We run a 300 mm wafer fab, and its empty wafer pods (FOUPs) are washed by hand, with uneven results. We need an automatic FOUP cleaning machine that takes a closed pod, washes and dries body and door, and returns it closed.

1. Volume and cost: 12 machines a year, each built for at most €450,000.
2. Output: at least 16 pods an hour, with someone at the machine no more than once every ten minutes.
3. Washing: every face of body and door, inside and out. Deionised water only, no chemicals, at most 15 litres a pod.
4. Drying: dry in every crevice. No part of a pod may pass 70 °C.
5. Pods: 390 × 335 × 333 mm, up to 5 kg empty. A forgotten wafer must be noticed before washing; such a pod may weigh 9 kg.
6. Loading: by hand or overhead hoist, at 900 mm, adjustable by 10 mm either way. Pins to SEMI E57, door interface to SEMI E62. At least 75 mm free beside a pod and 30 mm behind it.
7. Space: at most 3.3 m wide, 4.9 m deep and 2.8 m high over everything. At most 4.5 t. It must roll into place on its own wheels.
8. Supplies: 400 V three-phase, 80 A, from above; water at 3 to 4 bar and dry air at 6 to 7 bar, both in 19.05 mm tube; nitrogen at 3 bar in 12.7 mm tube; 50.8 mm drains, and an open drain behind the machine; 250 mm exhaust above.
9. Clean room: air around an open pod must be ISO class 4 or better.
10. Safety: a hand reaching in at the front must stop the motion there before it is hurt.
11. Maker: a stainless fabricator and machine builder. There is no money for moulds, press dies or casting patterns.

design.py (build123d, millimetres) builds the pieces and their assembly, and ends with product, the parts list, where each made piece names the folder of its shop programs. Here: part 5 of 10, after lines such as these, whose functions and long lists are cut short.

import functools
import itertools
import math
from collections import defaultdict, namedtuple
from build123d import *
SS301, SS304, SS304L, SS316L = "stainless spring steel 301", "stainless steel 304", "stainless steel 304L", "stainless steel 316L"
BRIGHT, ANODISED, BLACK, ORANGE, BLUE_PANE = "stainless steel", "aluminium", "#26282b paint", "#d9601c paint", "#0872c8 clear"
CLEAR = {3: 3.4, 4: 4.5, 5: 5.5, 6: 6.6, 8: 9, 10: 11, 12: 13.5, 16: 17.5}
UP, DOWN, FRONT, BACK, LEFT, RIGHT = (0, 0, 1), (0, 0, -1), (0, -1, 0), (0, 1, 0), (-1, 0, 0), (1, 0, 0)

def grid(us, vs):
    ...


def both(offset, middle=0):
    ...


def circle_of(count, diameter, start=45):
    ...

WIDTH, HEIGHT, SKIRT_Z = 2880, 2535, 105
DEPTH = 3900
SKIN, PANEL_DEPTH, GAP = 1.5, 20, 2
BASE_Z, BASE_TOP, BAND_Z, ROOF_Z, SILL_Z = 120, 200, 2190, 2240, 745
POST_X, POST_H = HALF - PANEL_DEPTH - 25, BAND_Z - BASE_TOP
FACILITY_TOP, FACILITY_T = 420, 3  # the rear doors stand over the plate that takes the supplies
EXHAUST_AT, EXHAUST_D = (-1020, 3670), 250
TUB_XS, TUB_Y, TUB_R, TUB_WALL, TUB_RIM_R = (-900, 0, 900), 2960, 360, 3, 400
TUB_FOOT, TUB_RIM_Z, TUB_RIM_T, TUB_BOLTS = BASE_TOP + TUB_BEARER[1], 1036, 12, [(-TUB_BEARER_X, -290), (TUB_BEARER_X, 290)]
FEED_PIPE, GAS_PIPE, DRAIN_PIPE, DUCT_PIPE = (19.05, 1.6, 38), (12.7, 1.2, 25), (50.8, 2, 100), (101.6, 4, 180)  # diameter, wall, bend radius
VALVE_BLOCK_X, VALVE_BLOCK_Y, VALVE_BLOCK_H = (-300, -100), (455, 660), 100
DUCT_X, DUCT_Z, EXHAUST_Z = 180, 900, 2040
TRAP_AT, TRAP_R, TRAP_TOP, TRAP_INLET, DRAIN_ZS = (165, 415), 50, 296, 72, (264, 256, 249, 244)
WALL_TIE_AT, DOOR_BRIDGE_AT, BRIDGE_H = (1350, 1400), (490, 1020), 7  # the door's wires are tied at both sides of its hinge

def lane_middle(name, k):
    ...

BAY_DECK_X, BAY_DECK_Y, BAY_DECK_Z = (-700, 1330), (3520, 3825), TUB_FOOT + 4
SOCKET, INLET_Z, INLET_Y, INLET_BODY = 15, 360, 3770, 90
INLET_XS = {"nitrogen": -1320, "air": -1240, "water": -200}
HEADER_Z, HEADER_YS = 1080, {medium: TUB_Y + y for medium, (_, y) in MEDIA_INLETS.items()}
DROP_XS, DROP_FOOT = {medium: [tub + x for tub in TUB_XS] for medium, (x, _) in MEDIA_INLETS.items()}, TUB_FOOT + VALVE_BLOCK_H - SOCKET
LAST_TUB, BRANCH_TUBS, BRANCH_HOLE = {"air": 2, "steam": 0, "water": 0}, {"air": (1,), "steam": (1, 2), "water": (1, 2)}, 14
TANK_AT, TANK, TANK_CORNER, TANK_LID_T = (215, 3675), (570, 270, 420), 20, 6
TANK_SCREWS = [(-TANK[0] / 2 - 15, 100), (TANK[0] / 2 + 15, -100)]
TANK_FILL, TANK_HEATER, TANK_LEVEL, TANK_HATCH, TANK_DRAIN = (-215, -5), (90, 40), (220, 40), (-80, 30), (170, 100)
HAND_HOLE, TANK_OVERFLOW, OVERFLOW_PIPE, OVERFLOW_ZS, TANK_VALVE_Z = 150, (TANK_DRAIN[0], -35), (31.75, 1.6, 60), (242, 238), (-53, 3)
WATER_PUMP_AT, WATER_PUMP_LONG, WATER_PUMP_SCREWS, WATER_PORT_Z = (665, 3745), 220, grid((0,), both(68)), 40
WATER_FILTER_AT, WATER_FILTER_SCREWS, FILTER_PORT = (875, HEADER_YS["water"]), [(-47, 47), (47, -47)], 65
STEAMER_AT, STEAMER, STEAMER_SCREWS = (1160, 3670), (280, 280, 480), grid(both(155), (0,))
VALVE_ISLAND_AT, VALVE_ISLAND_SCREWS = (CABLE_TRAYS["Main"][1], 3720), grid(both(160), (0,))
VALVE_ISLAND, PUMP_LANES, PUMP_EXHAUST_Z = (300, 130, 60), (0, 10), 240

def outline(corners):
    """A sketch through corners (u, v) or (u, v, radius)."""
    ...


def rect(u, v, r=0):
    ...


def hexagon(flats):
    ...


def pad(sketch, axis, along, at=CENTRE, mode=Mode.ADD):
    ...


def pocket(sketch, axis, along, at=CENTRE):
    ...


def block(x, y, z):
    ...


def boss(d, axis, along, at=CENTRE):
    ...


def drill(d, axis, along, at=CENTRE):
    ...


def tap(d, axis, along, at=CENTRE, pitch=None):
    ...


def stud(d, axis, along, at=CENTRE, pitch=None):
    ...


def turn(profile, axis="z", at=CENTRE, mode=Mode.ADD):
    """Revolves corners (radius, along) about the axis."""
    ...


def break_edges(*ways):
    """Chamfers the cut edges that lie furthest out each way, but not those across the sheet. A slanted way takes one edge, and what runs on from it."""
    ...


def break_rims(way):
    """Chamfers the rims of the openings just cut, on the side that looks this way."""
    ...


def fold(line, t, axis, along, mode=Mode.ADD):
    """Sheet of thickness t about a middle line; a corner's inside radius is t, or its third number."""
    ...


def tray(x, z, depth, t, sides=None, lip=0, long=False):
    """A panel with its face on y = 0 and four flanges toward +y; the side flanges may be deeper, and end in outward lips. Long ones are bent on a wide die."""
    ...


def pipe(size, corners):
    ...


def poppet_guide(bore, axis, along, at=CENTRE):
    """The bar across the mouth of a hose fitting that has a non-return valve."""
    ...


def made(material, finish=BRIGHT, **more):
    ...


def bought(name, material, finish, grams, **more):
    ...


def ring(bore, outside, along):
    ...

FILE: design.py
@bought("weld-on cable tie bridge 50 x 12, stainless", SS304, BRIGHT, 8)
def make_tie_bridge():
    """It lies on y = 0 and runs along z."""
    foot, top = SKIN / 2, BRIDGE_H - SKIN / 2
    with BuildPart() as p:
        fold([(foot, -25), (foot, -9, 1), (top, -9, 1), (top, 9, 1), (foot, 9, 1), (foot, 25)], SKIN, "x", 12)
    return p.part


@bought("earth stud M8 on a weld-on foot 40, with toothed washer and nut", SS304, BRIGHT, 38)
def make_earth_stud():
    with BuildPart() as p:
        turn([(0, 0), (20, 0), (20, 2), (9, 2), (9, 6), (4, 6), (4, 20), (0, 20)])
        pad(hexagon(13), "z", (9, 15.5))
    return p.part


# ======== Utility bay: pipes are orbital welded and enter the units through ferrule fittings. Pump, filter, valve and regulators each have a hose at one port, and pull off the pipe at the other
@made(SS304)
def make_facility_plate():
    with BuildPart() as p:
        tray(2 * POST_X + 46, (GAP, FACILITY_TOP - GAP - BASE_TOP), PANEL_DEPTH, FACILITY_T, long=True)
        break_edges(BACK, LEFT, RIGHT, UP, DOWN)
        for medium, x in INLET_XS.items():
            drill((GAS_PIPE if medium == "nitrogen" else FEED_PIPE)[0], "y", (0, FACILITY_T), [(-x, INLET_Z - BASE_TOP)])
        drill(DRAIN_PIPE[0] + 2, "y", (0, FACILITY_T), [(-x - TRAP_AT[0], DRAIN_ZS[-1] - BASE_TOP) for x in TUB_XS])
        drill(OVERFLOW_PIPE[0] + 2, "y", (0, FACILITY_T), [(-TANK_AT[0] - TANK_OVERFLOW[0], OVERFLOW_ZS[1] - BASE_TOP)])
        drill(21, "y", (0, FACILITY_T), [(-lane_middle("Main", k), PUMP_EXHAUST_Z - BASE_TOP) for k in PUMP_LANES])
        break_rims(FRONT)
    return p.part


@made(SS304)
def make_utility_deck():
    units = ((TANK_AT, TANK_SCREWS), (WATER_PUMP_AT, WATER_PUMP_SCREWS), (WATER_FILTER_AT, WATER_FILTER_SCREWS), (STEAMER_AT, STEAMER_SCREWS), (VALVE_ISLAND_AT, VALVE_ISLAND_SCREWS))
    front, through = BAY_DECK_Y[0], (0, TUB_FOOT - BAY_DECK_Z)
    with BuildPart() as p:
        pad(rect(BAY_DECK_X, (0, BAY_DECK_Y[1] - front), 5), "z", through)
        pocket(rect((VALVE_BLOCK_X[0] - 3, VALVE_BLOCK_X[1] + 3), (-20, TUB_Y + VALVE_BLOCK_Y[1] + 25 - front), 5), "z", through, grid(TUB_XS[1:], (0,)))
        pocket(rect(56, (-28, TANK[1]), 28), "z", through, [(TANK_AT[0] + TANK_OVERFLOW[0], TANK_AT[1] + TANK_OVERFLOW[1] - front)])
        tap(6, "z", through, [(x + u, y + v - front) for (x, y), screws in units for u, v in screws])
    return p.part


@bought("resistivity probe M20 x 1.5, 24 V", SS316L, BRIGHT, 260)
def make_resistivity_probe():
    with BuildPart() as p:
        boss(12, "z", (-90, 0))
        stud(20, "z", (0, -12), pitch=1.5)
        pad(hexagon(27), "z", (0, 12))
        boss(22, "z", (12, 50))
    return p.part


@bought("optical leak sensor, self-adhesive holder, 24 V", "PVC", "white plastic", 12)
def make_leak_sensor():
    with BuildPart() as p:
        turn([(0, 0), (18, 0), (18, 11, 4), (0, 11)])
    return p.part


def exhaust_tube(long):
    """It runs to +x from a mitre."""
    boss(EXHAUST_D, "x", (-EXHAUST_D, long))
    drill(EXHAUST_D - 2 * SKIN, "x", (-EXHAUST_D, long))
    pocket(outline([(-EXHAUST_D, -EXHAUST_D), (EXHAUST_D, EXHAUST_D), (-EXHAUST_D, EXHAUST_D)]), "y", 2 * EXHAUST_D)


@made(SS304)
def make_exhaust_header():
    with BuildPart() as p:
        exhaust_tube(TUB_XS[-1] + 2 * DUCT_X - EXHAUST_AT[0])
        drill(DUCT_PIPE[0] + 0.2, "z", (-EXHAUST_D, 0), [(x + DUCT_X - EXHAUST_AT[0], 0) for x in TUB_XS])
    return p.part


@made(SS304)
def make_exhaust_riser():
    with BuildPart() as p:
        exhaust_tube(HEIGHT - EXHAUST_Z)
        break_edges(RIGHT)
    return p.part


@made(SS304)
def make_exhaust_cap():
    with BuildPart() as p:
        boss(EXHAUST_D, "z", (0, SKIN))
    return p.part


def header_path(medium):
    """From its source up, along the tubs and down into the last valve block."""
    y = HEADER_YS[medium]
    source = {"air": [(DROP_XS["air"][0], y, DROP_FOOT)],
              "steam": [(STEAMER_AT[0], y, BAY_DECK_Z + STEAMER[2])],
              "water": [(WATER_FILTER_AT[0] + FILTER_PORT + out, y, BAY_DECK_Z + WATER_PORT_Z) for out in (-SOCKET, FEED_PIPE[2] + 15)]}[medium]
    x, last = source[-1][0], DROP_XS[medium][LAST_TUB[medium]]
    return [Vector(c) - (0, y, HEADER_Z) for c in (*source, (x, y, HEADER_Z), (last, y, HEADER_Z), (last, y, DROP_FOOT))]


def header_mouths(medium):
    path = [corner + (0, HEADER_YS[medium], HEADER_Z) for corner in header_path(medium)]
    return [end + (inward - end).normalized() * SOCKET for end, inward in (path[:2], path[:-3:-1])]


def header(medium):
    with BuildPart() as p:
        pipe(FEED_PIPE, header_path(medium))
        drill(BRANCH_HOLE, "z", (-20, 0), [(DROP_XS[medium][k], 0) for k in BRANCH_TUBS[medium]])
    return p.part


@made(SS316L)
def make_air_header():
    return header("air")


@made(SS316L)
def make_steam_header():
    return header("steam")


@made(SS316L)
def make_water_header():
    return header("water")


@made(SS316L)
def make_drop_pipe():
    with BuildPart() as p:
        pipe(FEED_PIPE, [(0, 0, -4), (0, 0, DROP_FOOT - HEADER_Z)])
        drill(FEED_PIPE[0], "x", 40)  # coped to the header
    return p.part


def inlet_tube(size):
    """Outside the machine it ends as a weld end."""
    return ring(size[0] - 2 * size[1], size[0], (INLET_BODY / 2 - SOCKET, DEPTH + SOCKET - INLET_Y))


@made(SS316L)
def make_inlet_tube():
    return inlet_tube(FEED_PIPE)


@made(SS316L)
def make_nitrogen_inlet_tube():
    return inlet_tube(GAS_PIPE)


def line_unit(tube_d, square, head, bowl=0):
    """A valve or regulator in a line along y, from a tube's fitting to a hose's."""
    with BuildPart() as p:
        pad(rect(square, square, 6), "z", 44)
        pad(hexagon(1.5 * tube_d), "y", INLET_BODY)
        turn([(0, 22), (0.4 * square, 22), (0.4 * square, head, 6), (0, head)])
        if bowl:
            turn([(0, -22), (0.42 * square, -22), (0.42 * square, -bowl, 15), (0, -bowl)])
        drill(tube_d - 4, "y", INLET_BODY)
        drill(tube_d, "y", (INLET_BODY / 2, INLET_BODY / 2 - SOCKET))
        poppet_guide(tube_d - 4, "y", (-INLET_BODY / 2, 3 - INLET_BODY / 2))
    return p.part


@bought("dry air filter regulator with monitored two-channel dump valve, open when dead, and pressure switch, 3000 L/min, 24 V, fittings 19.05", "aluminium and plastic", "grey paint", 950)
def make_air_regulator():
    return line_unit(FEED_PIPE[0], 66, 100, 140)


@bought("nitrogen filter regulator with pressure switch, 200 L/min, fittings 12.7", SS316L, BRIGHT, 900)
def make_nitrogen_regulator():
    return line_unit(GAS_PIPE[0], 48, 85, 90)


@bought("PFA diaphragm valve, air to open, shut by a spring, fittings 19.05", "PTFE", "white plastic", 480)
def make_water_inlet_valve():
    return line_unit(FEED_PIPE[0], 56, 90)


def tank_section(inset=0):
    return rect(TANK[0] - 2 * inset, TANK[1] - 2 * inset, TANK_CORNER - inset)


@made(SS316L)
def make_tank_floor():
    with BuildPart() as p:
        pad(tank_section(), "z", (0, 3))
        pad(rect(50, 26, 6), "z", (0, 3), [(x - math.copysign(12, x), y) for x, y in TANK_SCREWS])
        drill(CLEAR[6], "z", (0, 3), TANK_SCREWS)
        drill(OVERFLOW_PIPE[0], "z", (0, 3), [TANK_OVERFLOW])
        drill(FEED_PIPE[0], "z", (0, 3), [TANK_DRAIN])
    return p.part


def overflow_path():
    first, last = (z - BAY_DECK_Z for z in OVERFLOW_ZS)
    return [(0, 0, TANK[2] - 35), (0, 0, first), (0, DEPTH + SOCKET - TANK_AT[1] - TANK_OVERFLOW[1], last)]


@made(SS316L)
def make_overflow_pipe():
    with BuildPart() as p:
        pipe(OVERFLOW_PIPE, overflow_path())
        drill(FEED_PIPE[0], "z", (OVERFLOW_ZS[0] - BAY_DECK_Z, 0), [(0, TANK_DRAIN[1] - TANK_OVERFLOW[1])])
    return p.part


@bought("three-piece ball valve with weld ends 19.05 and butterfly handle, PTFE seats", SS316L, BRIGHT, 240)
def make_tank_drain_valve():
    """From the tank's underside."""
    (d, wall, _), (low, high), middle = FEED_PIPE, TANK_VALVE_Z, sum(TANK_VALVE_Z) / 2
    with BuildPart() as p:
        boss(d, "z", TANK_VALVE_Z)
        pad(rect(34, 34, 5), "z", both(14, middle))
        boss(10, "y", (0, 30), [(0, middle)])
        pad(rect(40, 12, 5), "y", (27, 32), [(0, middle)])
        for along in ((low, middle - 8), (middle + 8, high)):
            drill(d - 2 * wall, "z", along)
    return p.part


@made(SS316L)
def make_tank_shell():
    x, y, r = TANK[0] / 2 - 1, TANK[1] / 2 - 1, TANK_CORNER - 2
    with BuildPart() as p:
        fold([(0.1, y), (x, y, r), (x, -y, r), (-x, -y, r), (-x, y, r), (-0.1, y)], 2, "z", (3, TANK[2]))  # its seam is welded tight
        drill(FEED_PIPE[0], "x", (0, TANK[0]), [(WATER_PUMP_AT[1] - TANK_AT[1], WATER_PORT_Z)])
    return p.part


@made(SS316L)
def make_tank_lid():
    through = (0, TANK_LID_T)
    with BuildPart() as p:
        pad(tank_section(), "z", through)
        drill(HAND_HOLE, "z", through, [TANK_HATCH])
        tap(48, "z", through, [TANK_HEATER], pitch=2)
        tap(20, "z", through, [TANK_LEVEL, TANK_FILL], pitch=1.5)
    return p.part


@bought("hand-hole plug 150 with EPDM face ring and grip", "PP", "white plastic", 450)
def make_tank_plug():
    with BuildPart() as p:
        turn([(0, -16), (HAND_HOLE / 2 - 0.3, -16, 3), (HAND_HOLE / 2 - 0.3, 0), (HAND_HOLE / 2 + 8, 0), (HAND_HOLE / 2 + 8, 5, 2), (12, 5), (12, 20), (0, 20)])
        pad(rect(70, (12, 32), 6), "y", 8)
    return p.part


@bought("screw-in heater M48 x 2, 400 V 12 kW, with thermostat and cut-out", "stainless steel and plastic", BRIGHT, 3200)
def make_tank_heater():
    with BuildPart() as p:
        boss(10, "z", (-380, 0), circle_of(6, 32))
        stud(48, "z", (0, -18), pitch=2)
        pad(hexagon(60), "z", (0, 14))
        turn([(0, 14), (44, 14), (44, 90, 8), (0, 90)])
    return p.part


@bought("PFA hose connector 19, M20 x 1.5, with flow limiter 10 L/min", "PTFE", "white plastic", 30)
def make_fill_connector():
    """It lets in less than the overflow carries away."""
    with BuildPart() as p:
        stud(20, "z", (0, -12), pitch=1.5)
        pad(hexagon(27), "z", (0, SOCKET))
        drill(4, "z", (-12, SOCKET))
    return p.part


@bought("level and temperature probe M20 x 1.5, 380 long, 24 V", SS316L, BRIGHT, 330)
def make_tank_probe():
    with BuildPart() as p:
        boss(7, "z", (-380, 0))
        stud(20, "z", (0, -12), pitch=1.5)
        pad(hexagon(27), "z", (0, 12))
        boss(30, "z", (12, 70))
    return p.part


@made(SS316L)
def make_suction_pipe():
    return ring(FEED_PIPE[0] - 2 * FEED_PIPE[1], FEED_PIPE[0], (-5, WATER_PUMP_AT[0] - WATER_PUMP_LONG / 2 + SOCKET - TANK_AT[0] - TANK[0] / 2))


@bought("air-driven PTFE double diaphragm pump, 40 L/min, 0.4 MPa, fittings 19.05", "PTFE", "white plastic", 5200)
def make_water_pump():
    with BuildPart() as p:
        pad(rect(150, 156, 8), "z", (0, 8))
        pad(rect(150, 100, 8), "z", (8, 100))
        turn([(0, -95), (72, -95, 12), (72, -45), (55, -45), (55, 45), (72, 45), (72, 95, 12), (0, 95)], "x", [(0, 130)])
        pad(hexagon(30), "x", WATER_PUMP_LONG, [(0, WATER_PORT_Z)])
        drill(15, "x", WATER_PUMP_LONG, [(0, WATER_PORT_Z)])
        drill(FEED_PIPE[0], "x", (-WATER_PUMP_LONG / 2, SOCKET - WATER_PUMP_LONG / 2), [(0, WATER_PORT_Z)])
        poppet_guide(15, "x", (WATER_PUMP_LONG / 2, WATER_PUMP_LONG / 2 - 3), [(0, WATER_PORT_Z)])
        drill(CLEAR[6], "z", (0, 8), WATER_PUMP_SCREWS)
    return p.part


@bought("water filter housing with 10 inch cartridge, 0.05 micron, both fittings 19.05 in its foot, bowl that lifts off under a ring nut", "PP", "white plastic", 1900)
def make_water_filter():
    with BuildPart() as p:
        pad(rect(116, 116, 8), "z", (0, 8))
        turn([(0, 8), (50, 8), (50, 105), (57, 105), (57, 130), (48, 130), (48, 400, 30), (0, 400)])
        for axis in "yx":  # inlet and outlet
            pad(hexagon(30), axis, (0, FILTER_PORT), [(0, WATER_PORT_Z)])
        drill(FEED_PIPE[0], "x", (FILTER_PORT - SOCKET, FILTER_PORT), [(0, WATER_PORT_Z)])
        boss(16, "y", (0, 57), [(0, 85)])  # to the steam generator
        drill(CLEAR[6], "z", (0, 8), WATER_FILTER_SCREWS)
    return p.part


@bought("clean steam generator 8 kg/h, 400 V 6 kW, with level control, cut-out and safety valve", "stainless steel and plastic", BRIGHT, 32000)
def make_steam_generator():
    wide, deep, high = STEAMER
    outlet = [(0, HEADER_YS["steam"] - STEAMER_AT[1])]
    with BuildPart() as p:
        pad(rect(wide + 54, deep, 8), "z", (0, 8))
        pad(rect(wide, deep, 12), "z", (8, high - 10))
        pad(hexagon(30), "z", (high - 10, high + SOCKET), outlet)
        drill(FEED_PIPE[0], "z", (high, high + SOCKET), outlet)
        boss(63, "y", (0, deep / 2 + 12), [(0, high - 80)])  # gauge
        boss(16, "x", (-wide / 2 - 20, 0), [(90, 80)])  # feed water
        drill(CLEAR[6], "z", (0, 8), STEAMER_SCREWS)
    return p.part


@bought("valve island, 48 spring-return solenoid valves on two separately switched supplies, air and nitrogen zones, 3 vacuum ejectors with check valves and vacuum switches, input and output module, field bus, 24 V 50 W", "aluminium and plastic", "grey plastic", 5200)
def make_valve_island():
    long, wide, high = VALVE_ISLAND
    with BuildPart() as p:
        pad(rect(long + 44, wide, 5), "z", (0, 8))
        block(long, wide, (8, high))
        pad(rect(11, 56), "z", (high, high + 44), grid([12 * (k - 11.5) for k in range(24)], both(31)))
        drill(CLEAR[6], "z", (0, 8), VALVE_ISLAND_SCREWS)
    return p.part


# ======== Assembly: where each copy goes, on which body, by which join, and in what order
PLACES, INTERLOCKS, BODIES = defaultdict(list), defaultdict(list), defaultdict(list, frame=[])
ORDER, JOINS, JOINTS, STOPS, LOOPS, COUPLES, DRIVES, TOOLS, MATES = ([] for _ in range(9))
HERE = Location()


def facing(at, way):
    """A place whose z axis points that way."""
    return Plane(origin=at, x_dir=BACK if way[0] else RIGHT, z_dir=way).location


def join(firsts, seconds, how):
    firsts, seconds = ([names] if isinstance(names, str) else names for names in (firsts, seconds))
    for k in range(max(len(firsts), len(seconds))):
        JOINS.append([firsts[k % len(firsts)], seconds[k % len(seconds)], how])
